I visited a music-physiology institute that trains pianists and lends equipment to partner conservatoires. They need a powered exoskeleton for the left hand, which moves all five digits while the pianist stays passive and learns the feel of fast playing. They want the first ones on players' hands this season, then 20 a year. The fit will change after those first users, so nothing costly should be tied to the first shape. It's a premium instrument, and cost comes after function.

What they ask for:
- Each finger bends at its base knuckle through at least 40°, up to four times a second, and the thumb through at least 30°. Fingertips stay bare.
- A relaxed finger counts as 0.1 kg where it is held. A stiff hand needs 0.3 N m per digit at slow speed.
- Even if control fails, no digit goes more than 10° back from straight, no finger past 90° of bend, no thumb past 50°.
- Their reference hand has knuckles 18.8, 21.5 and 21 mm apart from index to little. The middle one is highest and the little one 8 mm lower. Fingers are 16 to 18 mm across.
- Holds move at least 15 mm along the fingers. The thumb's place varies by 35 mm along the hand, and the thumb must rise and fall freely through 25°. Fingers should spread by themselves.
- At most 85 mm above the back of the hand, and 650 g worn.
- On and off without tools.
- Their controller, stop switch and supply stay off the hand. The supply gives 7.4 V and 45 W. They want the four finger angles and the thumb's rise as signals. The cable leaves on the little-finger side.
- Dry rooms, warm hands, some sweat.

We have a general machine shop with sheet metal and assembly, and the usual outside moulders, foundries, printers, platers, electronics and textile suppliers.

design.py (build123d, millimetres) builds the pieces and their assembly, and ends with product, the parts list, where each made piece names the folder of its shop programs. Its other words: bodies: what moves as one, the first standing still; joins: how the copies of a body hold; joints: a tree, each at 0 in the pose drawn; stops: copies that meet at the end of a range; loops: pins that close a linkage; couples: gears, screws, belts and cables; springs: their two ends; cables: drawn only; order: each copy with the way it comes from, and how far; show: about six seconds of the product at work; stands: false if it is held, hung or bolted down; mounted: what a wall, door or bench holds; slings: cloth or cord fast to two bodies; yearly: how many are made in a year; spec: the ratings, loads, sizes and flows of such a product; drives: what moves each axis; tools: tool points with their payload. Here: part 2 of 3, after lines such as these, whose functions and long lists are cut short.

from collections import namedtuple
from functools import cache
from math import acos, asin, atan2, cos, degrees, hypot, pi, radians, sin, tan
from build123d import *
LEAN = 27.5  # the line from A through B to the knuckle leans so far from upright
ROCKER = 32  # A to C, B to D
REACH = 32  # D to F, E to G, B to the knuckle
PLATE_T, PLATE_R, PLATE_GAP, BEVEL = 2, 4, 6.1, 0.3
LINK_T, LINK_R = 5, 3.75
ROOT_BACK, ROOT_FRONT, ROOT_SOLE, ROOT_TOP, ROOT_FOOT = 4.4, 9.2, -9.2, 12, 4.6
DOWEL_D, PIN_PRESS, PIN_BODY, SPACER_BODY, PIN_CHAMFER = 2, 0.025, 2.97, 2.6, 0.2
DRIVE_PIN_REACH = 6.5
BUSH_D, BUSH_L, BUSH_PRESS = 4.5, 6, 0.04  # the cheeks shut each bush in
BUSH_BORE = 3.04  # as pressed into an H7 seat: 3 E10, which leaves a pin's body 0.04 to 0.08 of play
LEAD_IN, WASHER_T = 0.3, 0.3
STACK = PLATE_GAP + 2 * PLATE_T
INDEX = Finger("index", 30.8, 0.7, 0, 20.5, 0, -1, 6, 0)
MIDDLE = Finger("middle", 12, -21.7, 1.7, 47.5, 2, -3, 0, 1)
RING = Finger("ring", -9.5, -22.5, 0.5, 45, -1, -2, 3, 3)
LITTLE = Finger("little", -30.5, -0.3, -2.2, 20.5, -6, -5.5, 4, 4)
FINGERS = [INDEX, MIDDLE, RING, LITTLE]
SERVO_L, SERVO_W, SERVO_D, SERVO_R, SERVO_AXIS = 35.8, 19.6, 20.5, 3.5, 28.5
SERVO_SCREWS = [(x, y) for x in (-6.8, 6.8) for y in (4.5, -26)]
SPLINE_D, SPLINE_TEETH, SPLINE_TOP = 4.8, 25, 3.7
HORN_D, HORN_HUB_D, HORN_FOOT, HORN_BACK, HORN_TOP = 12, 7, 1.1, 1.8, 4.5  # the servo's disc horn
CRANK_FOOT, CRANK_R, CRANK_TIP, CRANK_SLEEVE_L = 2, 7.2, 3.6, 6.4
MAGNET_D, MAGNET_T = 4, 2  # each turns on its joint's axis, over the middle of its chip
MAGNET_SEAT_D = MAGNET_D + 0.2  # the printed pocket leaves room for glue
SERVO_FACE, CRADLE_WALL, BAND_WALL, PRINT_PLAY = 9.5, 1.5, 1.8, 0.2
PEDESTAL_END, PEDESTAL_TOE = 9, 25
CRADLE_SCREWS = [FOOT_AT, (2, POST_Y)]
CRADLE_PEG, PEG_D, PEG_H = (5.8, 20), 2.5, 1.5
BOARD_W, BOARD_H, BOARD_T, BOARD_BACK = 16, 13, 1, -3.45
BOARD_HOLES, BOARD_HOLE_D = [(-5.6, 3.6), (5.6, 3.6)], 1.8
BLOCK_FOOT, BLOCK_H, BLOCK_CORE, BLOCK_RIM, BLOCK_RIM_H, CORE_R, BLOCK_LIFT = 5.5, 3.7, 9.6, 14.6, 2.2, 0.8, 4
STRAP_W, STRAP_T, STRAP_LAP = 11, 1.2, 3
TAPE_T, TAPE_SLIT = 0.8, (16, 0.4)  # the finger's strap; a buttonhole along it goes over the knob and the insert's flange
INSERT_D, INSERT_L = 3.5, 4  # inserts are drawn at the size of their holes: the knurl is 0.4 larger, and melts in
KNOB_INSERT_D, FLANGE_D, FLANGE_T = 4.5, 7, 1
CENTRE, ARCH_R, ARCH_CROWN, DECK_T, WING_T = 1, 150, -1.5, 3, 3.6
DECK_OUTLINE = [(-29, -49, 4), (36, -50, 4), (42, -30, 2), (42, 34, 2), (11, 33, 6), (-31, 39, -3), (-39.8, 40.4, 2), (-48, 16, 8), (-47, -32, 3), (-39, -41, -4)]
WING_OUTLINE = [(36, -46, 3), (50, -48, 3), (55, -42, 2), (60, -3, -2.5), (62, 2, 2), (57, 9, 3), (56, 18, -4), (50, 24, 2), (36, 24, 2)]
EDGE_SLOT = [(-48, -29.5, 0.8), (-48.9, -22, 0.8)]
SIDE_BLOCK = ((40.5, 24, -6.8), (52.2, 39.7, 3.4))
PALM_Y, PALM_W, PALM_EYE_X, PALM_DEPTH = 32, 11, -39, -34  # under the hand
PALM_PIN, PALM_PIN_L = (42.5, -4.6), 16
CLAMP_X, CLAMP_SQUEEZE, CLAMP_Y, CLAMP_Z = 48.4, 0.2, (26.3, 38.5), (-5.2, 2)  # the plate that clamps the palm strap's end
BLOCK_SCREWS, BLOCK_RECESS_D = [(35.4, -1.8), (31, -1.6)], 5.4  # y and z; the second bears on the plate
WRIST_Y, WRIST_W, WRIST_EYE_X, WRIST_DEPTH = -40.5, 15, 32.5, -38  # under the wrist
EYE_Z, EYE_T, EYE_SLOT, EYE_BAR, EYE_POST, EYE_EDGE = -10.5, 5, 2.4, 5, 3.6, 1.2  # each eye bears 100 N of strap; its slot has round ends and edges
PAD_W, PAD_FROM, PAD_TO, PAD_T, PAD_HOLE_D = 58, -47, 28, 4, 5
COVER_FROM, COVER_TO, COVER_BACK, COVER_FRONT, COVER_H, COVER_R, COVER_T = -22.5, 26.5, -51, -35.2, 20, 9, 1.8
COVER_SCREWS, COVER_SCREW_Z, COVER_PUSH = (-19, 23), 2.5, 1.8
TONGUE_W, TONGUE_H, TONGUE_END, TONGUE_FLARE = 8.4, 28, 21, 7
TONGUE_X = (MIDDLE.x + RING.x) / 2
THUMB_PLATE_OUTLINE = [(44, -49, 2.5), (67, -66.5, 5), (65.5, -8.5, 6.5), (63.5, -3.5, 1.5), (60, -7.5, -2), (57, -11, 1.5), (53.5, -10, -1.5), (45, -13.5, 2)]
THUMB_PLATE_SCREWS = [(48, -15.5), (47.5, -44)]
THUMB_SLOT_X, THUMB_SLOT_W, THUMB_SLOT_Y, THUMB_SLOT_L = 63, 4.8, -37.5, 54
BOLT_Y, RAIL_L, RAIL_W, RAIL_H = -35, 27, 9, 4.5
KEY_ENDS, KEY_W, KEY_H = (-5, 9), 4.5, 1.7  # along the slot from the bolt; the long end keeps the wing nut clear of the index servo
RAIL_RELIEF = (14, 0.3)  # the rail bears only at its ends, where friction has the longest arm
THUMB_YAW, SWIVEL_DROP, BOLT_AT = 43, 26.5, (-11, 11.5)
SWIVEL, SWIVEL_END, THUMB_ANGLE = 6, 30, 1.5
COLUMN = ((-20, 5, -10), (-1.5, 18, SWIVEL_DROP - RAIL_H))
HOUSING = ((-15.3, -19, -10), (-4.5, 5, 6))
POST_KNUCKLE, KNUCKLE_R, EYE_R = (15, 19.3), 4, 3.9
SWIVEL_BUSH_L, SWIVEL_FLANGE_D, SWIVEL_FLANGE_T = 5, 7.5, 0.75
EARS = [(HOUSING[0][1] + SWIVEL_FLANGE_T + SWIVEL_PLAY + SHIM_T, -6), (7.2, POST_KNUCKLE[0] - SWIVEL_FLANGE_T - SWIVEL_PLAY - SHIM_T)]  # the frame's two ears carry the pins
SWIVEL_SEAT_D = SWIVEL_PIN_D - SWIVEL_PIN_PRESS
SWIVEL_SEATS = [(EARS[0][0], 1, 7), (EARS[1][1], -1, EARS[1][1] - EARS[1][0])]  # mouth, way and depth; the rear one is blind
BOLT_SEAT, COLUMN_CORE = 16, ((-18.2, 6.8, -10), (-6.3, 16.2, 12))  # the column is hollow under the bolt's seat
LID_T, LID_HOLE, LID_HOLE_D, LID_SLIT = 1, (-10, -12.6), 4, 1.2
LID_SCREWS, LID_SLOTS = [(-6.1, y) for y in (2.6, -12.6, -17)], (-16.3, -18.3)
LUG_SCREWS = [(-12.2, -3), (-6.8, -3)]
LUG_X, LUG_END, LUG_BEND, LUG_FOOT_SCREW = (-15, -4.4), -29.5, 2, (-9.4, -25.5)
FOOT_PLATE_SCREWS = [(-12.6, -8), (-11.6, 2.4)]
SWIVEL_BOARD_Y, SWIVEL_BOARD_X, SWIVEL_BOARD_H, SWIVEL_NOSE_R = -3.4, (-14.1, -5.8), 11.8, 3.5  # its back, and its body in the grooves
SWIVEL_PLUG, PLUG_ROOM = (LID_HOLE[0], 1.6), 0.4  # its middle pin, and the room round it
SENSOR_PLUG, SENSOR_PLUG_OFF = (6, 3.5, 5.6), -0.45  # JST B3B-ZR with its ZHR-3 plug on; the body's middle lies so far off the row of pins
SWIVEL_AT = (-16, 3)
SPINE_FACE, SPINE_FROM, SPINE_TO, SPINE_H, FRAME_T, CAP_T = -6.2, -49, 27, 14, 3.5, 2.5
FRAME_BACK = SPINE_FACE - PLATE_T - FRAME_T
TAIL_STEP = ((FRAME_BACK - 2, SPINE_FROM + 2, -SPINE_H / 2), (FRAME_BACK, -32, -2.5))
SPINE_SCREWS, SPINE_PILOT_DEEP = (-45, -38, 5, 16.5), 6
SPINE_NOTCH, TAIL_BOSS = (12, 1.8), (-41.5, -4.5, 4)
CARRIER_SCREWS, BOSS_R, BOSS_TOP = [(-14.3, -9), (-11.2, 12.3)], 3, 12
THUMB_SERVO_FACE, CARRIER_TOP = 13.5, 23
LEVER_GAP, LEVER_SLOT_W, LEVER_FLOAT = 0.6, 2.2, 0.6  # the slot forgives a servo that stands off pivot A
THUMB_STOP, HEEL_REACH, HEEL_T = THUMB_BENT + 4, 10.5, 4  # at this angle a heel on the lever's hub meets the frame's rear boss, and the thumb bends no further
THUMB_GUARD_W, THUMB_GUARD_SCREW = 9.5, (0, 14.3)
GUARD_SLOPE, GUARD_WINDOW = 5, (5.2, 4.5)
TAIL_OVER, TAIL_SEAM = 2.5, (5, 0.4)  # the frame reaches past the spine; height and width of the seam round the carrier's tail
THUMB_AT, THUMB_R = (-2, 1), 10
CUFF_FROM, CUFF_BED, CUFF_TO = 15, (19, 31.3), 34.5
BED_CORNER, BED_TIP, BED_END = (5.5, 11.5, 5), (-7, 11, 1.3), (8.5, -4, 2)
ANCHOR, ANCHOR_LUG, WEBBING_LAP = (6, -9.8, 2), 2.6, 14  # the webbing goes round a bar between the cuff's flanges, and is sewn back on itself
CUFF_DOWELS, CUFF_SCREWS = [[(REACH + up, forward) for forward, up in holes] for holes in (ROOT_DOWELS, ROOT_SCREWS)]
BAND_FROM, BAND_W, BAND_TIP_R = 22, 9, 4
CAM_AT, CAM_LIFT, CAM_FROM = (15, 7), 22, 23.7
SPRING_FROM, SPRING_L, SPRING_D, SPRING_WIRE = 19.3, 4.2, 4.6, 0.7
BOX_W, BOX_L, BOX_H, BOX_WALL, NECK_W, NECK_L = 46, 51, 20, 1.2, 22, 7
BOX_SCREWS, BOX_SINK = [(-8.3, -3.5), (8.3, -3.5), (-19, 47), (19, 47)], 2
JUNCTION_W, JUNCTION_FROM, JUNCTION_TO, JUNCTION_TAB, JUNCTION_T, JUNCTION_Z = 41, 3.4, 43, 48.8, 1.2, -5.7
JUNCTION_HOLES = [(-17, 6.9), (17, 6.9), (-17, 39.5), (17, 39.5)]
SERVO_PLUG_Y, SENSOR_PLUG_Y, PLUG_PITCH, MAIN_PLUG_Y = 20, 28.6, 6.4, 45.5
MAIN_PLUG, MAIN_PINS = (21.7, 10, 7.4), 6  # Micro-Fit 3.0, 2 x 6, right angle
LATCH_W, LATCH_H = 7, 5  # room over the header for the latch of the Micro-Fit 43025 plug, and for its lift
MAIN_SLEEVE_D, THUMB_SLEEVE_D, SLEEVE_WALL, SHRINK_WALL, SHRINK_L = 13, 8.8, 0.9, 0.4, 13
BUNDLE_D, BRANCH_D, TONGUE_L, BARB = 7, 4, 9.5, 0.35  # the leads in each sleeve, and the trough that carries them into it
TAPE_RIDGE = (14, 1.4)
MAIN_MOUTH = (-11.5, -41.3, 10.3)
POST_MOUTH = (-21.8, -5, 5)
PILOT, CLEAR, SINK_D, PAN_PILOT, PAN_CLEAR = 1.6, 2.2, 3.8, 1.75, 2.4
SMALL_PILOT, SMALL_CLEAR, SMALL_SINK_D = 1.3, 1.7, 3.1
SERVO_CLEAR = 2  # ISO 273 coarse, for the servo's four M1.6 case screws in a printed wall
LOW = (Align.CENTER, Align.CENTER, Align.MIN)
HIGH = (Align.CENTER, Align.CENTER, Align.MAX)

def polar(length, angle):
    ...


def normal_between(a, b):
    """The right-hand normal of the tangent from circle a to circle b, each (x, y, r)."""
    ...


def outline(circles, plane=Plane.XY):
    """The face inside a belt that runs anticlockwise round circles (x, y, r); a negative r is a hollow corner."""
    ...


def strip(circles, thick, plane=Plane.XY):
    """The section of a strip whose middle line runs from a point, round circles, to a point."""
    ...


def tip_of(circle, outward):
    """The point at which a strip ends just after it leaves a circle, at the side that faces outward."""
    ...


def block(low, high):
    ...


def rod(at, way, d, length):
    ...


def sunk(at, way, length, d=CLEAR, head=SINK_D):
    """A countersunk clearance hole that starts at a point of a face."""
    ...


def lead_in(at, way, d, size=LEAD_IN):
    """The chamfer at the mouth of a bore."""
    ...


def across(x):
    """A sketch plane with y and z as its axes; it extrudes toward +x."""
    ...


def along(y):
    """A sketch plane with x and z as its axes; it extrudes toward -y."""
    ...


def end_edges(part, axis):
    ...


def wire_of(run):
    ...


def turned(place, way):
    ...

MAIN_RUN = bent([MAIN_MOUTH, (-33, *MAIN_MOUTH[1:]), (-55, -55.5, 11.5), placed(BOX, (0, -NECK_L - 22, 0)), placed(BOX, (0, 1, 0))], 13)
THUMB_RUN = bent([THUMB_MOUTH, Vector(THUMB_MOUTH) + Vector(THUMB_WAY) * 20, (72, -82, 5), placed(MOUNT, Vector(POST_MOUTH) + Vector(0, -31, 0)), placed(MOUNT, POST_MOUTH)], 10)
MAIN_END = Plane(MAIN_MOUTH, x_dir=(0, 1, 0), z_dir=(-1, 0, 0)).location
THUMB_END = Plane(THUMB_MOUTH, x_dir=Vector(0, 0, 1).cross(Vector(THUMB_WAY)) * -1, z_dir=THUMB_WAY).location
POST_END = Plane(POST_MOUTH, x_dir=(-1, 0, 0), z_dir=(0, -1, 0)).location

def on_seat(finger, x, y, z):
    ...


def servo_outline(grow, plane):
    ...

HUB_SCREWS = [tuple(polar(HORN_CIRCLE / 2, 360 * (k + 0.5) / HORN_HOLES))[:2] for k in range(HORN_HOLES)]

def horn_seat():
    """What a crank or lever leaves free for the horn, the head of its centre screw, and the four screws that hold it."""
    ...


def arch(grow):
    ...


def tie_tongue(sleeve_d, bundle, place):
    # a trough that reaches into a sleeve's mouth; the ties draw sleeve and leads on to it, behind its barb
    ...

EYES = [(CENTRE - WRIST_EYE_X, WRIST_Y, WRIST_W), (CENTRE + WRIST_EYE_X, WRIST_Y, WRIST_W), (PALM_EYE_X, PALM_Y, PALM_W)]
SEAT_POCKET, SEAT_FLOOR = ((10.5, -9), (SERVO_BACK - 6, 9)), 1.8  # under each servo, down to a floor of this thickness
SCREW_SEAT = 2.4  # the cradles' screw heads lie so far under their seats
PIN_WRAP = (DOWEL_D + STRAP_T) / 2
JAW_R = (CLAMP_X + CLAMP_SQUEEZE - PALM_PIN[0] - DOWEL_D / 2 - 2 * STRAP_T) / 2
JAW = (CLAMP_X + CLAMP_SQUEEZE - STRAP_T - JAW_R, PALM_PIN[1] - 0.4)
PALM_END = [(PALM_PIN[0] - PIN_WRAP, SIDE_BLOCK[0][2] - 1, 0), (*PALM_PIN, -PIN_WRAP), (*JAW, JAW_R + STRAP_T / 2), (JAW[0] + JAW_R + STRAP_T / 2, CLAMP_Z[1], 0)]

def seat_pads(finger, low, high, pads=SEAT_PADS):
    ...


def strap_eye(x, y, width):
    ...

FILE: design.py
def make_deck():
    low, high = SIDE_BLOCK
    with BuildPart() as deck:
        extrude(outline(DECK_OUTLINE, Plane.XY.offset(-20)), 30)
        add(arch(DECK_T), mode=Mode.INTERSECT)
        extrude(outline(WING_OUTLINE), -WING_T)
        for finger in (MIDDLE, RING, INDEX, LITTLE):
            add(seat_pads(finger, finger.z - (DECK_T if finger is INDEX else 9), finger.z))
            add(seat_pads(finger, finger.z, 10), mode=Mode.SUBTRACT)
        for finger in (MIDDLE, RING, LITTLE):
            add(seat_pads(finger, -20, finger.z, [SEAT_POCKET])[0] - arch(SEAT_FLOOR), mode=Mode.SUBTRACT)
        add(seat_pads(INDEX, SEAT_FLOOR - WING_T, INDEX.z, [SEAT_POCKET]), mode=Mode.SUBTRACT)
        add(arch(0), mode=Mode.SUBTRACT)
        extrude(outline(EDGE_SLOT), -20, mode=Mode.SUBTRACT)
        # side block that holds the palm strap
        side = block(low, high)
        add(side.chamfer(0.5, None, side.edges()))
        extrude(outline([(PEDESTAL_TOE + 1.5, -DECK_T, 0), (PEDESTAL_TOE + 1.5, high[2], 0), (low[1] - 3, high[2], 0), (low[1] - 10, 0, 0), (low[1] - 10, -DECK_T, 0)], across(high[0] - 4.4)), 4.4)
        extrude(strip(PALM_END, STRAP_T + 2 * PRINT_PLAY, along(PALM_Y)), PALM_W / 2 + 0.3, both=True, mode=Mode.SUBTRACT)
        add(block((PALM_PIN[0] - PIN_WRAP, PALM_Y - PALM_W / 2 - 0.3, low[2] - 1), (PALM_PIN[0] + PIN_WRAP, PALM_Y + PALM_W / 2 + 0.3, PALM_PIN[1] + 1.2)), mode=Mode.SUBTRACT)
        add(block((PALM_PIN[0], PALM_Y - PALM_W / 2 - 0.3, low[2]), (CLAMP_X, PALM_Y + PALM_W / 2 + 0.3, JAW[1])), mode=Mode.SUBTRACT)
        extrude(outline([(*JAW, JAW_R), *[(x, CLAMP_Z[1] + PRINT_PLAY, 0) for x in (JAW[0] + JAW_R, JAW[0])], (JAW[0] - JAW_R, PALM_PIN[1] + 1, 0)], along(PALM_Y)), PALM_W / 2 + 0.3, both=True)
        add(block((CLAMP_X - PRINT_PLAY, CLAMP_Y[0] - PRINT_PLAY, CLAMP_Z[0] - PRINT_PLAY), (CLAMP_X + PLATE_T + PRINT_PLAY, high[1], CLAMP_Z[1] + PRINT_PLAY)), mode=Mode.SUBTRACT)
        add(rod((PALM_PIN[0], high[1], PALM_PIN[1]), (0, -1, 0), DOWEL_D, PALM_PIN_L + 1), mode=Mode.SUBTRACT)
        add([sunk((high[0], *BLOCK_SCREWS[0]), (-1, 0, 0), high[0] - CLAMP_X), rod((high[0], *BLOCK_SCREWS[1]), (-1, 0, 0), BLOCK_RECESS_D, high[0] - CLAMP_X)], mode=Mode.SUBTRACT)
        for at in BLOCK_SCREWS:
            add(rod((CLAMP_X, *at), (-1, 0, 0), PILOT, 5.5), mode=Mode.SUBTRACT)
        # strap eyes
        for x, y, width in EYES:
            add(strap_eye(x, y, width))
        # cradle pegs and screws
        for finger in FINGERS:
            add(Solid.make_cone(PEG_D / 2, PEG_D / 2 - LEAD_IN, PEG_H, Plane(on_seat(finger, *CRADLE_PEG, 0))))
            for at in CRADLE_SCREWS:
                head = on_seat(finger, *at, -SCREW_SEAT)
                add([sunk(head, (0, 0, 1), SCREW_SEAT), rod(head, (0, 0, -1), SINK_D, 8)], mode=Mode.SUBTRACT)
        # seats of the wrist cover, the sleeves and the thumb plate
        for x in COVER_SCREWS:
            add(block((x - 2.5, COVER_BACK + COVER_T, -0.5), (x + 2.5, COVER_BACK + 7, COVER_SCREW_Z + 2)))
            add(rod((x, COVER_BACK + COVER_T, COVER_SCREW_Z), (0, 1, 0), PILOT, 6), mode=Mode.SUBTRACT)
        add(rod(MAIN_MOUTH, (-1, 0, 0), MAIN_SLEEVE_D + 0.4, 12), mode=Mode.SUBTRACT)
        add(sunk((*TONGUE_SCREW, ARCH_CROWN), (0, 0, 1), DECK_T), mode=Mode.SUBTRACT)
        add([tie_tongue(MAIN_SLEEVE_D, BUNDLE_D, MAIN_END), tie_tongue(THUMB_SLEEVE_D, BRANCH_D, THUMB_END)])
        for at in THUMB_PLATE_SCREWS:
            add(rod(at, (0, 0, -1), 5.5, 8.5))
            add(rod(at, (0, 0, -1), PILOT, 9), mode=Mode.SUBTRACT)
    return deck.part


def make_wrist_cover():
    mid, half = COVER_T / 2, TONGUE_W / 2
    roof = [(COVER_FRONT, COVER_H - mid, 0), (COVER_BACK + COVER_R, COVER_H - COVER_R, COVER_R - mid), (COVER_BACK + mid, -3, 0)]
    tongue = [(TONGUE_END - mid, 0, 0), (TONGUE_END - 12, TONGUE_H - 12, 12 - mid), (-18, TONGUE_H - 14, 14 - mid), (COVER_FRONT, COVER_H - mid + 9, -9), (COVER_FRONT - 2, COVER_H - mid, 0)]
    flare = [(TONGUE_X - half - TONGUE_FLARE, COVER_FRONT + TONGUE_FLARE, -TONGUE_FLARE), (COVER_FROM, COVER_FRONT, 0), (COVER_FROM, COVER_BACK - 1, 0), (COVER_TO, COVER_BACK - 1, 0), (COVER_TO, COVER_FRONT, 0),
             (TONGUE_X + half + TONGUE_FLARE, COVER_FRONT + TONGUE_FLARE, -TONGUE_FLARE), (TONGUE_X + half, TONGUE_END + 1, 0), (TONGUE_X - half, TONGUE_END + 1, 0)]
    with BuildPart() as cover:
        extrude(strip(tongue[:-1] + roof[1:], COVER_T, across(COVER_FROM)), COVER_TO - COVER_FROM)
        extrude(outline(flare, Plane.XY.offset(-5)), 40, mode=Mode.INTERSECT)
        add(block((TONGUE_X - half, TONGUE_END - 5, 0), (TONGUE_X + half, TONGUE_END - mid, 9)))
        add(arch(DECK_T), mode=Mode.SUBTRACT)
        add(rod((*TONGUE_SCREW, 0), (0, 0, 1), PILOT, 7.5), mode=Mode.SUBTRACT)
        for x in COVER_SCREWS:
            add(sunk((x, COVER_BACK, COVER_SCREW_Z), (0, 1, 0), COVER_T), mode=Mode.SUBTRACT)
    return cover.part


PAD_ANGLE = degrees(PAD_W / ARCH_R)
TONGUE_SCREW = (TONGUE_X, TONGUE_END - 2.5)
UNDER_PAD = [TONGUE_SCREW] + [tuple(on_seat(finger, *at, 0))[:2] for finger in (MIDDLE, RING) for at in CRADLE_SCREWS]
PAD_HOLES = [(PAD_ANGLE / 2 + degrees(asin((x - CENTRE) / (ARCH_R - PAD_T / 2))), y) for x, y in UNDER_PAD]  # the driver's way to these screws


def make_hand_pad():
    with BuildPart() as pad:
        with BuildSketch() as section:
            with Locations((ARCH_R - PAD_T / 2, (PAD_FROM + PAD_TO) / 2)):
                Rectangle(PAD_T, PAD_TO - PAD_FROM)
        revolve(section.sketch, Axis.Y, PAD_ANGLE)
        for angle, y in PAD_HOLES:
            add(rod((0, y, 0), Vector(1, 0, 0).rotate(Axis.Y, angle), PAD_HOLE_D, ARCH_R + 1), mode=Mode.SUBTRACT)
    return pad.part


def hung_on(x, way, depth, r):
    """A strap from its tip, which lies back on it, over the bar of the eye at x and round the hand."""
    hand = (x + way * (EYE_T / 2 + STRAP_T / 2 + r), depth + r)
    outside = r + STRAP_T + 0.05
    side, top, wrap = way * (EYE_T / 2 - EYE_EDGE), EYE_Z - EYE_SLOT / 2, -EYE_EDGE - STRAP_T / 2
    bar = [(x - side, top - EYE_BAR + EYE_EDGE, wrap), (x - side, top - EYE_EDGE, wrap), (x + side, top - EYE_EDGE, wrap)]
    return [(hand[0] + way * STRAP_LAP, hand[1] - outside, 0), (*hand, -outside), *bar, (*hand, r)]


def make_wrist_strap():
    left, right = hung_on(EYES[0][0], 1, WRIST_DEPTH, 22), hung_on(EYES[1][0], -1, WRIST_DEPTH, 22)
    with BuildPart() as strap:
        extrude(strip(left + right[::-1], STRAP_T, along(WRIST_Y)), WRIST_W / 2, both=True)
    return strap.part


def make_palm_strap():
    web, turn = 13, 3
    rise = [(INDEX.x - 7, PALM_DEPTH + web, web), (PALM_END[0][0] - turn, PALM_END[0][1], turn)]
    with BuildPart() as strap:
        extrude(strip(hung_on(PALM_EYE_X, 1, PALM_DEPTH, 17) + rise + PALM_END[1:], STRAP_T, along(PALM_Y)), PALM_W / 2, both=True)
        for at in BLOCK_SCREWS:
            add(rod((CLAMP_X + 1, *at), (-1, 0, 0), 2, 3), mode=Mode.SUBTRACT)
    return strap.part


def make_clamp_plate():
    with BuildPart() as plate:
        with BuildSketch():
            with Locations((sum(CLAMP_Y) / 2, sum(CLAMP_Z) / 2)):
                RectangleRounded(CLAMP_Y[1] - CLAMP_Y[0], CLAMP_Z[1] - CLAMP_Z[0], 0.5)
            with Locations(*BLOCK_SCREWS):
                Circle(CLEAR / 2, mode=Mode.SUBTRACT)
        extrude(amount=PLATE_T)
    return plate.part


# ---------------------------------------------------------------- thumb mount
def make_thumb_plate():
    with BuildPart() as plate:
        extrude(outline(THUMB_PLATE_OUTLINE), PLATE_T)
        with BuildSketch():
            with Locations((THUMB_SLOT_X, THUMB_SLOT_Y)):
                SlotOverall(THUMB_SLOT_L, THUMB_SLOT_W, rotation=90)
        extrude(amount=PLATE_T, mode=Mode.SUBTRACT)
        with Locations(*[(*at, PLATE_T) for at in THUMB_PLATE_SCREWS]):
            CounterSinkHole(CLEAR / 2, SINK_D / 2, counter_sink_angle=90)
    return plate.part


BACK_FACE = FRAME_BACK - SWIVEL_AT[0]  # the frame's back lies so far from the axis; it stops on the lug's top corner and on the post's toe


def make_thumb_post():
    low, high = HOUSING
    toe = polar(BACK_FACE - 1, -SWIVEL_END) + polar(8, -90 - SWIVEL_END)
    slot = Plane((*BOLT_AT, SWIVEL_DROP)).rotated((0, 0, -THUMB_YAW))
    with BuildPart() as post:
        add(block(*COLUMN))
        fillet(post.edges().filter_by(Axis.Z), 2.5)
        add(block((high[0], 0, low[2]), (0, 20, high[2] + 1)), mode=Mode.SUBTRACT)
        add([block(low, (high[0], high[1] + 4, high[2])), block((POST_MOUTH[0] - 3, POST_MOUTH[1] + 0.5, low[2]), (low[0], high[1] + 4, -4))])
        extrude(outline([(high[0] - 3, low[2], 0), (toe.X, toe.Y, 1), (0, 0, EYE_R), (high[0] - 3, EYE_R, 0)], along(POST_KNUCKLE[1])), POST_KNUCKLE[1] - POST_KNUCKLE[0])
        add(tie_tongue(THUMB_SLEEVE_D, BRANCH_D, POST_END))
        # the rail under the slotted plate, and the key in its slot
        with BuildSketch(slot):
            SlotOverall(RAIL_L, RAIL_W, rotation=90)
        extrude(amount=-RAIL_H)
        with Locations(slot):
            Box(RAIL_W, RAIL_RELIEF[0], RAIL_RELIEF[1], align=HIGH, mode=Mode.SUBTRACT)
        with BuildSketch(slot.offset(-RAIL_RELIEF[1])):
            with Locations((0, sum(KEY_ENDS) / 2)):
                SlotOverall(KEY_ENDS[1] - KEY_ENDS[0], KEY_W, rotation=90)
            Rectangle(KEY_W, 4.2, mode=Mode.SUBTRACT)
        extrude(amount=KEY_H + RAIL_RELIEF[1])
        chamfer([e for face in post.faces().group_by(Axis.Z)[-1] for e in face.edges()], LEAD_IN)
        with BuildSketch(Plane((*BOLT_AT, low[2]))):
            RegularPolygon(3.5 + PRINT_PLAY, 6, major_radius=False)  # the M4 bolt's head
        extrude(amount=BOLT_SEAT - low[2], mode=Mode.SUBTRACT)
        core = block(*COLUMN_CORE)
        add([core.fillet(1.5, core.edges().filter_by(Axis.Z)), rod((*BOLT_AT, 0), (0, 0, 1), 4.1, SWIVEL_DROP)], mode=Mode.SUBTRACT)
        add([rod((0, POST_KNUCKLE[0], 0), (0, 1, 0), BUSH_D, 20), lead_in((0, POST_KNUCKLE[0], 0), (0, 1, 0), BUSH_D)], mode=Mode.SUBTRACT)
        # grooves for the swivel's board, and room for its plug and lead
        back, (x, z) = SWIVEL_BOARD_Y + 0.1, SWIVEL_PLUG
        front = back - BOARD_T - 0.2
        add(block((SWIVEL_BOARD_X[0] - 0.1, front, -SWIVEL_BOARD_H / 2), (SWIVEL_BOARD_X[1] + 0.1, back, high[2])), mode=Mode.SUBTRACT)
        add(block((x, front, -SWIVEL_NOSE_R - PRINT_PLAY), (high[0], back, high[2])), mode=Mode.SUBTRACT)
        half, floor = SENSOR_PLUG[0] / 2 + PLUG_ROOM, z + SENSOR_PLUG_OFF - SENSOR_PLUG[1] / 2 - PLUG_ROOM
        add(block((x - half, front - SENSOR_PLUG[2] - PLUG_ROOM, floor), (x + half, back + 2.4, high[2])), mode=Mode.SUBTRACT)
        add(block((x - 2, LID_HOLE[1] - 2, z - 2), (x + 2, front, high[2])), mode=Mode.SUBTRACT)
        for at in LID_SCREWS:
            add(rod((*at, high[2]), (0, 0, -1), SMALL_PILOT, 4.2), mode=Mode.SUBTRACT)
        for at in FOOT_PLATE_SCREWS:
            add(rod((*at, low[2]), (0, 0, 1), PILOT, 5), mode=Mode.SUBTRACT)
        for x, z in LUG_SCREWS:
            add(rod((x, low[1], z), (0, 1, 0), PAN_PILOT, 9), mode=Mode.SUBTRACT)
    return post.part


def make_swivel_board():
    # its chip lies on the swivel's axis, facing the magnet in the frame's rear ear
    with BuildPart() as board:
        with BuildSketch() as shape:
            with Locations((sum(SWIVEL_BOARD_X) / 2, 0)):
                Rectangle(SWIVEL_BOARD_X[1] - SWIVEL_BOARD_X[0], SWIVEL_BOARD_H)
            with Locations((SWIVEL_BOARD_X[1] / 2, 0)):
                SlotCenterToCenter(-SWIVEL_BOARD_X[1], 2 * SWIVEL_NOSE_R)
            fillet(shape.vertices().filter_by(lambda v: v.X < SWIVEL_BOARD_X[1] + 0.01), 0.5)
        extrude(amount=BOARD_T)
    return board.part

def make_post_lid():
    low, high = HOUSING
    with BuildPart() as lid:
        with BuildSketch():
            with Locations(((low[0] + high[0]) / 2 + 0.8, (low[1] + high[1]) / 2 - 0.6)):
                RectangleRounded(high[0] - low[0] + 2.4, high[1] - low[1] + 0.8, 1.5)
            with Locations(LID_HOLE):
                Circle(LID_HOLE_D / 2, mode=Mode.SUBTRACT)
                Rectangle(8, LID_SLIT, align=(Align.MAX, Align.CENTER), mode=Mode.SUBTRACT)  # the lead slips in here, with its plugs on
            with Locations(*[(LID_HOLE[0], y) for y in LID_SLOTS]):
                SlotOverall(3, 1, mode=Mode.SUBTRACT)
            with Locations(*LID_SCREWS):
                Circle(BOARD_HOLE_D / 2, mode=Mode.SUBTRACT)
        extrude(amount=LID_T)
    return lid.part


def make_foot_plate():
    with BuildPart() as plate:
        extrude(outline([(-10, -25.5, 5), (-3.6, -28.5, 2), (-3.6, -26, 2), (-4.5, -20, -2), (-8.5, 3, 2), (-13.3, 3, 2)]), PLATE_T)
        with Locations(*FOOT_PLATE_SCREWS, LUG_FOOT_SCREW):
            Hole(CLEAR / 2)
    return plate.part


LUG_KNEE = HOUSING[0][2] + PLATE_T + LUG_BEND  # the height at which the lug's bend ends
LUG_UPRIGHT = [(LUG_X[0], LUG_KNEE, 0), (LUG_X[1], LUG_KNEE, 0), (0, 0, EYE_R), (BACK_FACE - 1, 3, 1), (LUG_X[0] + 3, -2, 3)]
LUG_FOOT_R = 4


def make_swivel_lug():
    # an angle between the post's end and the foot plate, that carries the swivel's rear bush
    face, floor = HOUSING[0][1], HOUSING[0][2]
    heel = face - PLATE_T - LUG_BEND
    with BuildPart() as lug:
        with BuildSketch(across(LUG_X[0])):
            with Locations((heel, LUG_KNEE)):
                Circle(LUG_BEND + PLATE_T)
                Circle(LUG_BEND, mode=Mode.SUBTRACT)
                Rectangle(2 * LUG_BEND + PLATE_T, 2 * LUG_BEND + PLATE_T, align=(Align.MIN, Align.MAX), mode=Mode.INTERSECT)
        extrude(amount=LUG_X[1] - LUG_X[0])
        add(block((LUG_X[0], LUG_END, floor), (LUG_X[1], heel, floor + PLATE_T)))
        fillet(lug.edges().filter_by(Axis.Z).group_by(Axis.Y)[0], LUG_FOOT_R)
        extrude(outline(LUG_UPRIGHT, along(face)), PLATE_T)
        for (x, z), d in [((0, 0), BUSH_D)] + [(at, PAN_CLEAR) for at in LUG_SCREWS]:
            add(rod((x, face, z), (0, -1, 0), d, PLATE_T), mode=Mode.SUBTRACT)
        add(rod((*LUG_FOOT_SCREW, floor), (0, 0, 1), CLEAR, PLATE_T), mode=Mode.SUBTRACT)
    return lug.part


# ---------------------------------------------------------------- thumb module
def make_thumb_frame():
    half, inner = SPINE_H / 2, SPINE_FACE - PLATE_T
    with BuildPart() as frame:
        add(block((FRAME_BACK, SPINE_FROM - TAIL_OVER, -half), (inner, SPINE_TO + CAP_T, half)))
        add(block((inner, SPINE_TO, -half), (5, SPINE_TO + CAP_T, half)))
        fillet(frame.edges().filter_by(Axis.X).group_by(Axis.Y)[0], 2)
        fillet(frame.edges().filter_by(Axis.Y).group_by(Axis.X)[-1], 2)
        add(block(*TAIL_STEP))
        add(rod((FRAME_BACK, *TAIL_BOSS[:2]), (-1, 0, 0), TAIL_BOSS[2], 3))
        for near, far in EARS:
            extrude(outline([(*SWIVEL_AT, KNUCKLE_R), (FRAME_BACK + 1, -3, 0), (FRAME_BACK + 1, half, 0)], along(far)), far - near)
        for x, y in CARRIER_SCREWS:
            extrude(outline([(x, y, BOSS_R), (inner, y - BOSS_R, 0), (inner, y + BOSS_R, 0)], Plane.XY.offset(half)), BOSS_TOP - half)
            add(rod((x, y, BOSS_TOP), (0, 0, -1), PAN_PILOT, 7), mode=Mode.SUBTRACT)
        for y, way, depth in SWIVEL_SEATS:
            add(rod((SWIVEL_AT[0], y, SWIVEL_AT[1]), (0, way, 0), SWIVEL_SEAT_D, depth), mode=Mode.SUBTRACT)
        add(rod((SWIVEL_AT[0], EARS[0][1], SWIVEL_AT[1]), (0, -1, 0), MAGNET_SEAT_D, MAGNET_T), mode=Mode.SUBTRACT)
        for y in SPINE_SCREWS:
            add(sunk((FRAME_BACK, y, 0), (1, 0, 0), FRAME_T), mode=Mode.SUBTRACT)
    return frame.part


def make_thumb_spine():
    with BuildPart() as spine:
        with BuildSketch():
            with Locations(((SPINE_FROM + SPINE_TO) / 2, 0)):
                RectangleRounded(SPINE_TO - SPINE_FROM, SPINE_H, 1.5)
            with Locations(*[(y, 0) for y in SPINE_SCREWS]):
                Circle(CLEAR / 2, mode=Mode.SUBTRACT)
            with Locations((0, SPINE_H / 2)):
                RectangleRounded(SPINE_NOTCH[0], 2 * SPINE_NOTCH[1], 1, mode=Mode.SUBTRACT)  # clears the lever's hub
        extrude(amount=PLATE_T)
    return spine.part


def make_thumb_carrier():
    floor, half = THUMB_SERVO_FACE - CRADLE_WALL, SPINE_H / 2
    with BuildPart() as carrier:
        extrude(servo_outline(PRINT_PLAY + BAND_WALL, Plane.XY.offset(floor)), CARRIER_TOP - floor)
        chamfer(end_edges(carrier, Axis.Z), 0.6)
        # the tail stands on the spine
        tail, seam = [(SPINE_FACE, -34.5, 0), (SPINE_FACE + 2, -46.5, 2), (-1.5, -46, 3), (3, -37, 2)], Plane.XY.offset(TAIL_SEAM[0])
        extrude(outline(tail, Plane.XY.offset(-half)), floor + half)
        extrude(outline([(x, y, r + 1) for x, y, r in tail], seam) - outline([(x, y, max(r - 0.3, 0)) for x, y, r in tail], seam), TAIL_SEAM[1], mode=Mode.SUBTRACT)
        extrude(outline([(SPINE_FACE, -29, 0), (SPINE_FACE + 2, -44, 2), (0.5, -42, 4), (4.5, -29, 0)], Plane.XY.offset(floor - 4)), 7)
        extrude(outline([(-1.5, -37, 1.5), (0.7, -42, 3.7), (3, -37, 1.5)], Plane.XY.offset(floor)), 7.5)
        extrude(outline([(*CARRIER_SCREWS[0], 3), (-10, CARRIER_SCREWS[0][1] - 4, 0), (-10, CARRIER_SCREWS[0][1] + 4, 0)], Plane.XY.offset(BOSS_TOP)), CARRIER_TOP - BOSS_TOP)
        extrude(outline([(*CARRIER_SCREWS[1], 3), (-9, 6, 0), (6, 8, 0), (*THUMB_GUARD_SCREW, 3)], Plane.XY.offset(BOSS_TOP)), CARRIER_TOP - 2 - BOSS_TOP)
        extrude(servo_outline(PRINT_PLAY, Plane.XY.offset(THUMB_SERVO_FACE)), SERVO_D, mode=Mode.SUBTRACT)
        add(rod((0, 0, floor), (0, 0, 1), 10, CRADLE_WALL), mode=Mode.SUBTRACT)
        for at in SERVO_SCREWS:
            add(sunk((*at, floor), (0, 0, 1), CRADLE_WALL, SERVO_CLEAR, SMALL_SINK_D), mode=Mode.SUBTRACT)
        for at in CARRIER_SCREWS:
            add([rod((*at, BOSS_TOP), (0, 0, 1), PAN_CLEAR, 5), rod((*at, BOSS_TOP + 4.5), (0, 0, 1), 4.5, 8)], mode=Mode.SUBTRACT)
        add(rod((*THUMB_GUARD_SCREW, CARRIER_TOP - 2), (0, 0, -1), PILOT, 5), mode=Mode.SUBTRACT)
        for y in SPINE_SCREWS[:2]:
            add(rod((SPINE_FACE, y, 0), (1, 0, 0), PILOT, 5.2), mode=Mode.SUBTRACT)
    return carrier.part


THUMB_SERVO_BACK = THUMB_SERVO_FACE + SERVO_D
THUMB_LEAD_Z, THUMB_LEAD_Y = THUMB_SERVO_BACK + 1.7, -32


def make_thumb_guard():
    top, front, rear, half = THUMB_SERVO_BACK + 5, SERVO_L - SERVO_AXIS + PRINT_PLAY, -SERVO_AXIS - PRINT_PLAY, THUMB_GUARD_W / 2
    foot, back = CARRIER_TOP - 2, THUMB_LEAD_Y - 2.6
    with BuildPart() as guard:
        extrude(outline([(back, CARRIER_TOP + 2, 0), (rear, CARRIER_TOP + 2, 0), (front, CARRIER_TOP + PRINT_PLAY, 0), (front + 2.2, CARRIER_TOP + PRINT_PLAY, 0), (front + 2.2, foot, 0), (front + 4.2, foot, 0), (front - 1.8, top - 6, 6), (back + GUARD_SLOPE, top, 0), (back, top - GUARD_SLOPE, 0)], across(0)), half, both=True)
        chamfer([e for e in end_edges(guard, Axis.X) if e.center().Z > CARRIER_TOP + 3], 1)
        extrude(outline([(-half, front + 3, 0), (half, front + 3, 0), (*THUMB_GUARD_SCREW, 3)], Plane.XY.offset(foot)), 2)
        add(block((-half, rear, CARRIER_TOP), (half, front, THUMB_SERVO_BACK)), mode=Mode.SUBTRACT)
        add(block((-half, rear, CARRIER_TOP), (half, -14, THUMB_SERVO_BACK + 1)), mode=Mode.SUBTRACT)
        extrude(outline([(THUMB_LEAD_Y - 1.2, CARRIER_TOP, 0), (3.5, CARRIER_TOP, 0), (3.5, THUMB_LEAD_Z + 1.2, 0), (THUMB_LEAD_Y + 4.5, THUMB_LEAD_Z - 4.5, 5.7)], across(0)), GUARD_WINDOW[0] / 2, both=True, mode=Mode.SUBTRACT)
        add(block((-GUARD_WINDOW[0] / 2, back, CARRIER_TOP), (GUARD_WINDOW[0] / 2, THUMB_LEAD_Y, CARRIER_TOP + 2 + GUARD_WINDOW[1])), mode=Mode.SUBTRACT)
        add(sunk((*THUMB_GUARD_SCREW, foot + 2), (0, 0, -1), 2), mode=Mode.SUBTRACT)
    return guard.part


def make_thumb_lever():
    plate = THUMB_SERVO_FACE - STACK / 2 - LEVER_GAP
    face, at_stop = -CARRIER_SCREWS[0][1] - BOSS_R, Plane.XY.offset(CRANK_FOOT).rotated((0, 0, LEAN + THUMB_STOP))
    with BuildPart() as lever:
        extrude(outline([(0, 0, CRANK_R), (0, ROCKER, PLATE_R + 0.3)], Plane.XY.offset(CRANK_FOOT)), plate - CRANK_FOOT)
        chamfer(end_edges(lever, Axis.Z), 0.3)
        extrude(outline([(0, face, 0), (-HEEL_REACH, face, 0), (-HEEL_REACH, 0, 0), (0, -face, 0)], at_stop), HEEL_T)
        add(horn_seat(), mode=Mode.SUBTRACT)
        extrude(outline([(0, ROCKER + way * LEVER_FLOAT, LEVER_SLOT_W / 2) for way in (-1, 1)], Plane.XY.offset(plate)), PLATE_T - DRIVE_PIN_REACH, mode=Mode.SUBTRACT)
    return lever.part


def make_thumb_cuff():
    half = PLATE_GAP / 2
    lug = (*ANCHOR[:2], ANCHOR_LUG)
    flange = [lug, (CAM_AT[0], CAM_AT[1], 3.6), (7, 15.5, 4), (-7, 11.3, 1.8), (THUMB_AT[0], THUMB_AT[1], 0)]
    with BuildPart() as cuff:
        extrude(outline([BED_END, BED_CORNER, BED_TIP, (*THUMB_AT, 0)], along(CUFF_BED[1])), CUFF_BED[1] - CUFF_BED[0])
        extrude(outline([lug, BED_END, (*THUMB_AT, 0)], along(BAND_FROM - 0.3)), BAND_FROM - 0.3 - CUFF_BED[0])
        add(rod((ANCHOR[0], CUFF_BED[0], ANCHOR[1]), (0, 1, 0), 2 * ANCHOR[2], CUFF_BED[1] - CUFF_BED[0]))
        heel = Vector(CAM_AT) + (Vector(CAM_HEEL[:2]) - Vector(CAM_AT)).rotate(Axis.Z, CAM_LIFT)
        add(block((BED_CORNER[0], SPRING_FROM + 1.2, heel.Y - 0.9), (heel.X - CAM_HEEL[2], BAND_FROM - PRINT_PLAY, heel.Y + 1.2)))  # stops the opened cam's heel short of the band
        for near, far in ((CUFF_FROM, CUFF_BED[0]), (CUFF_BED[1], CUFF_TO)):
            extrude(outline(flange, along(far)), far - near)
        arm = [(10, 13.5, 1), (REACH - 7, ROOT_BACK + 1, 1), (REACH + ROOT_TOP - 1, ROOT_BACK + 1, 1), (REACH + ROOT_TOP - 1, ROOT_FRONT - 1, 1), (16, 18, 1), (10, 18, 1)]
        extrude(outline(arm), half, both=True)
        for z in (half, -half):
            extrude(outline([(15.5, 13.5, 0.8), (22.5, 9.5, 1), (28, 11, 0.8), (17, 15.4, 0.8)], Plane.XY.offset(z)), 1, both=True, mode=Mode.SUBTRACT)
        add(rod((THUMB_AT[0], 0, THUMB_AT[1]), (0, 1, 0), 2 * THUMB_R, 40), mode=Mode.SUBTRACT)
        extrude(outline([(9.5, 8, 1), (6.5, 14.5, 2), (0.5, 13.4, 0.6)], along(CUFF_TO)), 2, mode=Mode.SUBTRACT)
        add(rod((CAM_AT[0], CUFF_FROM, CAM_AT[1]), (0, 1, 0), DOWEL_D, 20), mode=Mode.SUBTRACT)
        for holes, d in ((CUFF_DOWELS, DOWEL_D), (CUFF_SCREWS, SMALL_CLEAR + 0.1)):
            with Locations(*holes):
                Hole(d / 2)
    return cuff.part


BED_NORMAL = normal_between(BED_CORNER, BED_TIP)
BAND_PATH = [(19, -27, 0), (BED_CORNER[0] + BED_CORNER[2] + STRAP_T / 2 + 18, -6, -18), (*BED_CORNER[:2], BED_CORNER[2] + STRAP_T / 2), (*tuple(Vector(BED_TIP[:2]) + BED_NORMAL * (BED_TIP[2] + STRAP_T / 2))[:2], 0)]


WEBBING_LOOP = [(*ANCHOR[:2], -ANCHOR[2] - STRAP_T / 2), (*THUMB_AT, -THUMB_R - 1.5 * STRAP_T - 0.05)]
LAP_END = -normal_between(*WEBBING_LOOP).rotate(Axis.Z, degrees(WEBBING_LAP / WEBBING_LOOP[1][2]))
WEBBING_PATH = [(*tuple(Vector(BED_CORNER[:2]) + BED_NORMAL * (BED_CORNER[2] + 1.5 * STRAP_T))[:2], 0), (*BED_TIP[:2], BED_TIP[2] + 1.5 * STRAP_T), (*THUMB_AT, THUMB_R + STRAP_T / 2),
                *WEBBING_LOOP, tip_of(WEBBING_LOOP[1], LAP_END)]


def make_thumb_band():
    with BuildPart() as band:
        extrude(strip(BAND_PATH, STRAP_T, along(BAND_FROM + BAND_W)), BAND_W)
        side = normal_between(*BAND_PATH[:2])
        tip = Plane((BAND_PATH[0][0], BAND_FROM + BAND_W / 2, BAND_PATH[0][1]), x_dir=(0, 1, 0), z_dir=(side.X, 0, side.Y))
        fillet(band.edges().filter_by(GeomType.LINE).filter_by(lambda e: abs(tip.to_local_coords(e.center()).Y) < 0.01 and e.length < 2 * STRAP_T), BAND_TIP_R)
    return band.part


def make_thumb_webbing():
    with BuildPart() as webbing:
        extrude(strip(WEBBING_PATH, STRAP_T, along(BAND_FROM + BAND_W)), BAND_W)
    return webbing.part


CAM_HEEL = (CAM_AT[0] + 0.4, CAM_AT[1] + 4, 1.3)
CAM_NOSE = (CAM_AT[0] - 1.9, CAM_AT[1] - 1.6, 1.8)  # 23 degrees short of dead centre: the band's pull draws it tighter


def make_buckle_cam():
    with BuildPart() as cam:
        extrude(outline([(16.5, -2, 1.3), (*CAM_AT, 2.8), CAM_HEEL, CAM_NOSE], along(BAND_FROM + BAND_W)), BAND_FROM + BAND_W - CAM_FROM)
        add(rod((CAM_HEEL[0], SPRING_FROM, CAM_HEEL[1]), (0, 1, 0), 2 * CAM_HEEL[2], CAM_FROM - SPRING_FROM))
        add(rod((CAM_AT[0], SPRING_FROM, CAM_AT[1]), (0, 1, 0), DOWEL_D + 0.3, 20), mode=Mode.SUBTRACT)
    return cam.part


SPRING_TIPS = [(BED_CORNER[0] + BED_CORNER[2] + 0.15, SPRING_FROM + SPRING_WIRE / 2, 10.5), (CAM_HEEL[0] - CAM_HEEL[2] - 0.2, SPRING_FROM + SPRING_L - SPRING_WIRE / 2, CAM_HEEL[1] + 0.5)]


def make_buckle_spring():
    mean = (SPRING_D - SPRING_WIRE) / 2
    with BuildPart() as spring:
        add(rod((CAM_AT[0], SPRING_FROM, CAM_AT[1]), (0, 1, 0), SPRING_D, SPRING_L))
        add(rod((CAM_AT[0], SPRING_FROM, CAM_AT[1]), (0, 1, 0), SPRING_D - 2 * SPRING_WIRE, SPRING_L), mode=Mode.SUBTRACT)
        for k in range(1, round(SPRING_L / SPRING_WIRE)):
            add(Solid.make_torus(SPRING_D / 2, SPRING_WIRE / 4, Plane((CAM_AT[0], SPRING_FROM + k * SPRING_WIRE, CAM_AT[1]), z_dir=(0, 1, 0))), mode=Mode.SUBTRACT)
        for tip, angle in zip(SPRING_TIPS, (205, 180)):
            root = Vector(CAM_AT[0] + mean * cos(radians(angle)), tip[1], CAM_AT[1] + mean * sin(radians(angle)))
            add(rod(root, Vector(tip) - root, SPRING_WIRE - 0.05, (Vector(tip) - root).length))
    return spring.part


# ---------------------------------------------------------------- cable box
@cache
def box_shell():
    with BuildPart() as shell:
        with Locations((0, BOX_L / 2)):
            Box(BOX_W, BOX_L, BOX_H)
        fillet(shell.edges().filter_by(Axis.Z), 4)
        fillet(end_edges(shell, Axis.Z), 2)
        neck = block((-NECK_W / 2, -NECK_L, -BOX_H / 2), (NECK_W / 2, 4, BOX_H / 2))
        add(neck.fillet(1.5, neck.edges().filter_by(lambda e: e.center().Y < 3)))
        with BuildPart(mode=Mode.SUBTRACT) as room:
            with BuildSketch(Plane((0, BOX_L / 2, 0))):
                RectangleRounded(BOX_W - 2 * BOX_WALL, BOX_L - 2 * BOX_WALL, 4 - BOX_WALL)
            extrude(amount=BOX_H / 2 - BOX_WALL, both=True)
            fillet(end_edges(room, Axis.Z), 2 - BOX_WALL)
        with Locations(*BOX_SCREWS[2:]):
            Cylinder(2.8, BOX_H - 2)
        add(rod((0, -NECK_L, 0), (0, 1, 0), MAIN_SLEEVE_D - SLEEVE_WALL + 0.1, NECK_L + BOX_WALL), mode=Mode.SUBTRACT)
        for k in range(3):  # two ribs stay, and squeeze the sleeve on the tape that is wound round the leads
            add(rod((0, 3 * k - NECK_L, 0), (0, 1, 0), MAIN_SLEEVE_D, 2), mode=Mode.SUBTRACT)
        top = JUNCTION_Z + JUNCTION_T
        add(block((-MAIN_PLUG[0] / 2 - 0.3, MAIN_PLUG_Y, top - 0.3), (MAIN_PLUG[0] / 2 + 0.3, BOX_L, top + MAIN_PLUG[2] + 0.6)), mode=Mode.SUBTRACT)
        add(block((-LATCH_W / 2, MAIN_PLUG_Y, top), (LATCH_W / 2, BOX_L, top + MAIN_PLUG[2] + LATCH_H)), mode=Mode.SUBTRACT)
    return shell.part


def make_box_base():
    with BuildPart() as base:
        add(box_shell())
        split(bisect_by=Plane.XY, keep=Keep.BOTTOM)
        for at in JUNCTION_HOLES:
            add(rod((*at, JUNCTION_Z), (0, 0, -1), 4.5, BOX_H / 2 + JUNCTION_Z - BOX_WALL / 2))
            add(rod((*at, JUNCTION_Z), (0, 0, -1), SMALL_PILOT, 3.6), mode=Mode.SUBTRACT)
        for at in BOX_SCREWS:
            add(rod(at, (0, 0, -1), PAN_PILOT, 8), mode=Mode.SUBTRACT)
    return base.part


def make_box_lid():
    with BuildPart() as lid:
        add(box_shell())
        split(bisect_by=Plane.XY, keep=Keep.TOP)
        with Locations(*BOX_SCREWS[:2]):
            Hole(PAN_CLEAR / 2)
        with Locations(*[(*at, BOX_H / 2) for at in BOX_SCREWS[2:]]):
            CounterBoreHole(PAN_CLEAR / 2, 2.2, BOX_SINK)
    return lid.part


def make_junction_board():
    # fuses, regulator and the plugs of all leads
    with BuildPart() as board:
        with BuildSketch() as shape:
            with Locations((0, (JUNCTION_FROM + JUNCTION_TO) / 2)):
                RectangleRounded(JUNCTION_W, JUNCTION_TO - JUNCTION_FROM, 2)
            with Locations((0, JUNCTION_TO)):
                RectangleRounded(MAIN_PLUG[0] + 5, 2 * (JUNCTION_TAB - JUNCTION_TO), 2)
            fillet(shape.vertices().filter_by(lambda v: abs(v.Y - JUNCTION_TO) < 0.01 and abs(v.X) < JUNCTION_W / 3), 1)
            with Locations(*JUNCTION_HOLES):
                Circle(BOARD_HOLE_D / 2, mode=Mode.SUBTRACT)
        extrude(amount=JUNCTION_T)
    return board.part


# ---------------------------------------------------------------- bought parts
def spline_section(plane):
    corners = [polar(SPLINE_D / 2 - 0.25 * (k % 2), 180 * k / SPLINE_TEETH) for k in range(2 * SPLINE_TEETH)]
    return plane * Face(Wire.make_polygon(corners))


def make_servo_case():
    back = -SERVO_D
    with BuildPart() as case:
        extrude(servo_outline(0, Plane.XY), back)
        chamfer(case.faces().sort_by(Axis.Z)[0].edges(), 0.5)
        for z in (-5, back + 3.2):  # seams of the three-part case
            extrude(servo_outline(1, Plane.XY.offset(z)) - servo_outline(-0.2, Plane.XY.offset(z)), 0.25, mode=Mode.SUBTRACT)
        add(block((-1.2, SERVO_L - SERVO_AXIS - 1.3, back), (1.2, SERVO_L - SERVO_AXIS, back + 2)), mode=Mode.SUBTRACT)
        add(block((-SERVO_W / 2 + 0.5, -22.5, back - 0.8), (SERVO_W / 2 - 0.5, -15.5, back)))  # serrated cover
        with Locations((0, -19, back - 0.8)):
            with GridLocations(SERVO_W - 1, 2, 2, 3):
                Box(1, 1, 1.6, rotation=(0, 0, 45), mode=Mode.SUBTRACT)
            Cylinder(1.1, 1, mode=Mode.SUBTRACT)
        add(rod((0, -22.5, back), (0, 0, -1), 10.4, 0.4))  # the motor's round boss
        with Locations((0, -13.4, back)):
            with GridLocations(11, 1.2, 2, 2):
                Box(5, 0.4, 0.4)  # moulded ribs
        add(rod((0, 0.6, back), (0, 0, -1), 3.4, 2.2))  # the lead's grommet
        add(rod((0, 0, 0), (0, 0, 1), 8.5, 1))
        add(rod((0, 0, 1), (0, 0, -1), SPLINE_D + 0.1, 5), mode=Mode.SUBTRACT)
        with Locations(*SERVO_SCREWS):
            Hole(1.6 / 2)
    return case.part


def make_servo_output():
    with BuildPart() as output:
        add(rod((0, 0, -4), (0, 0, 1), SPLINE_D, 4 + HORN_FOOT))
        extrude(spline_section(Plane.XY.offset(HORN_FOOT)), SPLINE_TOP - HORN_FOOT)
        add(rod((0, 0, SPLINE_TOP), (0, 0, -1), 2, 6), mode=Mode.SUBTRACT)
    return output.part


def make_servo_horn():
    with BuildPart() as horn:
        add([rod((0, 0, HORN_FOOT), (0, 0, 1), HORN_HUB_D, HORN_TOP - HORN_FOOT), rod((0, 0, HORN_BACK), (0, 0, 1), HORN_D, HORN_TOP - HORN_BACK)])
        chamfer(horn.faces().sort_by(Axis.Z)[-1].edges(), LEAD_IN)
        extrude(spline_section(Plane.XY), SPLINE_TOP, mode=Mode.SUBTRACT)
        Hole(CLEAR / 2)
        with Locations(*HUB_SCREWS):
            Hole(1.6 / 2)  # M1.6
    return horn.part


def cross_recess(top, span, depth):
    with BuildPart() as recess:
        with Locations((0, 0, top)):
            Box(span, span / 4.5, 2 * depth)
            Box(span / 4.5, span, 2 * depth)
    return recess.part


def pan_screw(d, length, head, high):
    with BuildPart() as screw:
        Cylinder(head / 2, high, align=LOW)
        fillet(screw.edges().sort_by(Axis.Z)[-1], high / 2)
        Cylinder(d / 2, length, align=HIGH)
        chamfer(screw.edges().sort_by(Axis.Z)[0], d / 8)
        add(cross_recess(high, head / 2, high / 2), mode=Mode.SUBTRACT)
    return screw.part


def sunk_screw(d, length, head):
    with BuildPart() as screw:
        Cone(d / 2, head / 2, (head - d) / 2, align=HIGH)
        Cylinder(d / 2, length, align=HIGH)
        chamfer(screw.edges().sort_by(Axis.Z)[0], d / 8)
        add(cross_recess(0, head / 2, d / 3), mode=Mode.SUBTRACT)
    return screw.part


def hexagon(flats, high):
    with BuildPart() as piece:
        with BuildSketch():
            RegularPolygon(flats / 2, 6, major_radius=False)
        extrude(amount=high)
    return piece.part


def button_screw(d, length, head, high, key):
    with BuildPart() as screw:
        Cylinder(head / 2, high, align=LOW)
        fillet(screw.edges().sort_by(Axis.Z)[-1], 0.7 * high)
        Cylinder(d / 2, length, align=HIGH)
        chamfer(screw.edges().sort_by(Axis.Z)[0], d / 8)
        add(Pos(0, 0, high / 3) * hexagon(key, high), mode=Mode.SUBTRACT)
    return screw.part


def hex_nut(d, flats, high):
    with BuildPart() as nut:
        add(hexagon(flats, high))
        Hole(d / 2)
    return nut.part


def make_swivel_bush():
    # E10 when pressed in, on the pin's smooth half
    with BuildPart() as bush:
        Cylinder((BUSH_D + BUSH_PRESS) / 2, SWIVEL_BUSH_L - SWIVEL_FLANGE_T, align=HIGH)
        chamfer(bush.edges().sort_by(Axis.Z)[0], LEAD_IN)
        Cylinder(SWIVEL_FLANGE_D / 2, SWIVEL_FLANGE_T, align=LOW)
        Hole(BUSH_BORE / 2)
    return bush.part


def make_mount_bolt():
    with BuildPart() as bolt:
        add(hexagon(7, 2.8))
        Cylinder(4 / 2, 20, align=HIGH)
        chamfer(bolt.edges().sort_by(Axis.Z)[0], 0.45)
    return bolt.part


def make_wing_nut():
    with BuildPart() as nut:
        for side in (-1, 1):
            extrude(outline([(side * 6.85, 7.35, 3.15), (side * 2.3, 2.3, 1.65)], Plane.XZ), 0.95, both=True)
        fillet(nut.edges().group_by(Axis.Y)[0] + nut.edges().group_by(Axis.Y)[-1], 0.55)
        Cone(4, 3, 4.6, align=LOW)
        Hole(4 / 2)
    return nut.part


def dowel(length, d=DOWEL_D):
    with BuildPart() as pin:
        Cylinder(d / 2, length, align=LOW)
        chamfer(pin.edges().filter_by(GeomType.CIRCLE), 0.2)
    return pin.part


def disc(d, thick):
    with BuildPart() as piece:
        Cylinder(d / 2, thick, align=LOW)
    return piece.part


def make_insert():
    with BuildPart() as insert:
        Cylinder(INSERT_D / 2, INSERT_L, align=HIGH)
        Hole(2.5 / 2)
    return insert.part


def make_knob_insert():
    with BuildPart() as insert:
        Cylinder(KNOB_INSERT_D / 2, BLOCK_H + TAPE_T, align=HIGH)
        Cylinder(FLANGE_D / 2, FLANGE_T, align=LOW)
        Hole(3 / 2)
    return insert.part


def make_lid_grommet():
    with BuildPart() as grommet:
        Cylinder(LID_HOLE_D / 2 + 0.1, LID_T, align=HIGH)
        Cylinder(LID_HOLE_D / 2 + 0.4, 0.6, align=LOW)
        Hole(3.1 / 2)
    return grommet.part


def make_grip_tape():
    # wound tight on the leads until it fills the sleeve in the box's neck, with a ridge behind the wall
    with BuildPart() as tape:
        Cylinder(MAIN_SLEEVE_D / 2 - SLEEVE_WALL, NECK_L + BOX_WALL, align=HIGH)
        Cylinder(TAPE_RIDGE[0] / 2, TAPE_RIDGE[1], align=LOW)
        Hole(BUNDLE_D / 2)
    return tape.part


def braided_sleeve(run, d, strands):
    place = Plane(run[0][0], z_dir=run[0][1])
    pitch = 360 / strands
    ribs = [Edge.make_three_point_arc(polar(d / 2 - 0.3, k * pitch), polar(d / 2, (k + 0.5) * pitch), polar(d / 2 - 0.3, (k + 1) * pitch)) for k in range(strands)]
    with BuildPart() as sleeve:
        sweep(place * Face(Wire(ribs), [Wire.make_circle(d / 2 - SLEEVE_WALL)]), wire_of(run))
    return sleeve.part


def make_main_sleeve():
    return braided_sleeve(MAIN_RUN, MAIN_SLEEVE_D, 18)


def make_thumb_sleeve():
    return braided_sleeve(THUMB_RUN, THUMB_SLEEVE_D, 14)


def cable_tie(bundle):
    with BuildPart() as tie:
        with Locations((bundle / 2 + 1.8, 0)):
            Box(3.6, 4.6, 4.2)
        fillet(tie.edges().filter_by(Axis.X), 0.9)
        with Locations((bundle / 2 + 3.6, 0)):
            Box(1.6, 1.6, 2.8, mode=Mode.SUBTRACT)
        Cylinder(bundle / 2 + 1, 2.5)
        Hole(bundle / 2)
    return tie.part


def plug(length, width, high, off=0):
    """A keyed plug as it sits in its header; the origin is on the middle pin."""
    with BuildPart() as housing:
        with Locations((0, off)):
            Box(length, width, high - 2, align=LOW)
            Box(length - 1.2, width - 1, high, align=LOW)
        with Locations((0, off + width / 2, 1.5)):
            Box(length / 2.5, 1, high, align=LOW, mode=Mode.SUBTRACT)
    return housing.part


def make_main_connector():
    with BuildPart() as connector:
        Box(*MAIN_PLUG, align=LOW)
        with Locations((0, MAIN_PLUG[1] / 2 - 2, MAIN_PLUG[2])):
            Box(1.6, 1.6, 1.4, align=LOW)
        with Locations(Plane((0, MAIN_PLUG[1] / 2, MAIN_PLUG[2] / 2), x_dir=(1, 0, 0), z_dir=(0, 1, 0))):
            with GridLocations(3, 3, MAIN_PINS, 2):
                Box(2.5, 2.5, 12, mode=Mode.SUBTRACT)
    return connector.part


# ---------------------------------------------------------------- where every copy sits, and how it gets there
PLACES, BODIES, JOINS, JOINTS, LOOPS, COUPLES, STOPS, DRIVES, TOOLS = {}, {"deck": []}, [], [], [], [], [], [], []
STRAPS, SPLAY_STOPS = {}, {}
X, Y, Z = Vector(1, 0, 0), Vector(0, 1, 0), Vector(0, 0, 1)
FLIP = Rot(180, 0, 0)


def fit(piece, place, body="deck", **joins):
    """Notes a copy's place and body, and its joins by kind; gives the copy's name."""
    PLACES.setdefault(piece, []).append(place)
    copy = f"{piece}-{len(PLACES[piece])}"
    BODIES.setdefault(body, []).append(copy)
    JOINS.extend([copy, other, kind] for kind, others in joins.items() for other in ([others] if isinstance(others, str) else others))
    return copy


def put(copies, way=Z, travel=20):
    return {"put": [copies] if isinstance(copies, str) else list(copies), "from": way, "travel": travel}


def aside(name, steps, way, travel):
    return [{"group": name, "steps": steps}, put("@" + name, way, travel)]


def driven_in(place, at, way):
    """The place of a screw whose head bears at a point and whose shank points that way."""
    return place * Plane(at, z_dir=-Vector(way)).location


def hinge(name, on, moves, place, way=-Z, **more):
    JOINTS.append({"name": name, "type": "hinge", "on": on, "moves": moves, "at": place.position, "axis": turned(place, way), **more})


def loop(between, place, **more):
    LOOPS.append({"between": between, "at": place.position, "axis": turned(place, Z), **more})


def bushed(piece, place, bores, body, way):
    """A black link with its bushes pressed in aside; place is its middle plane."""
    link = fit(piece, place * Pos(0, 0, -LINK_T / 2), body)
    bushes = [fit("Bush", place * Pos(*at, -BUSH_L / 2), body, press=link) for at in bores]
    return link, aside(link + " bushed", [put(link, way), put(bushes, way, 8)], way, 12)
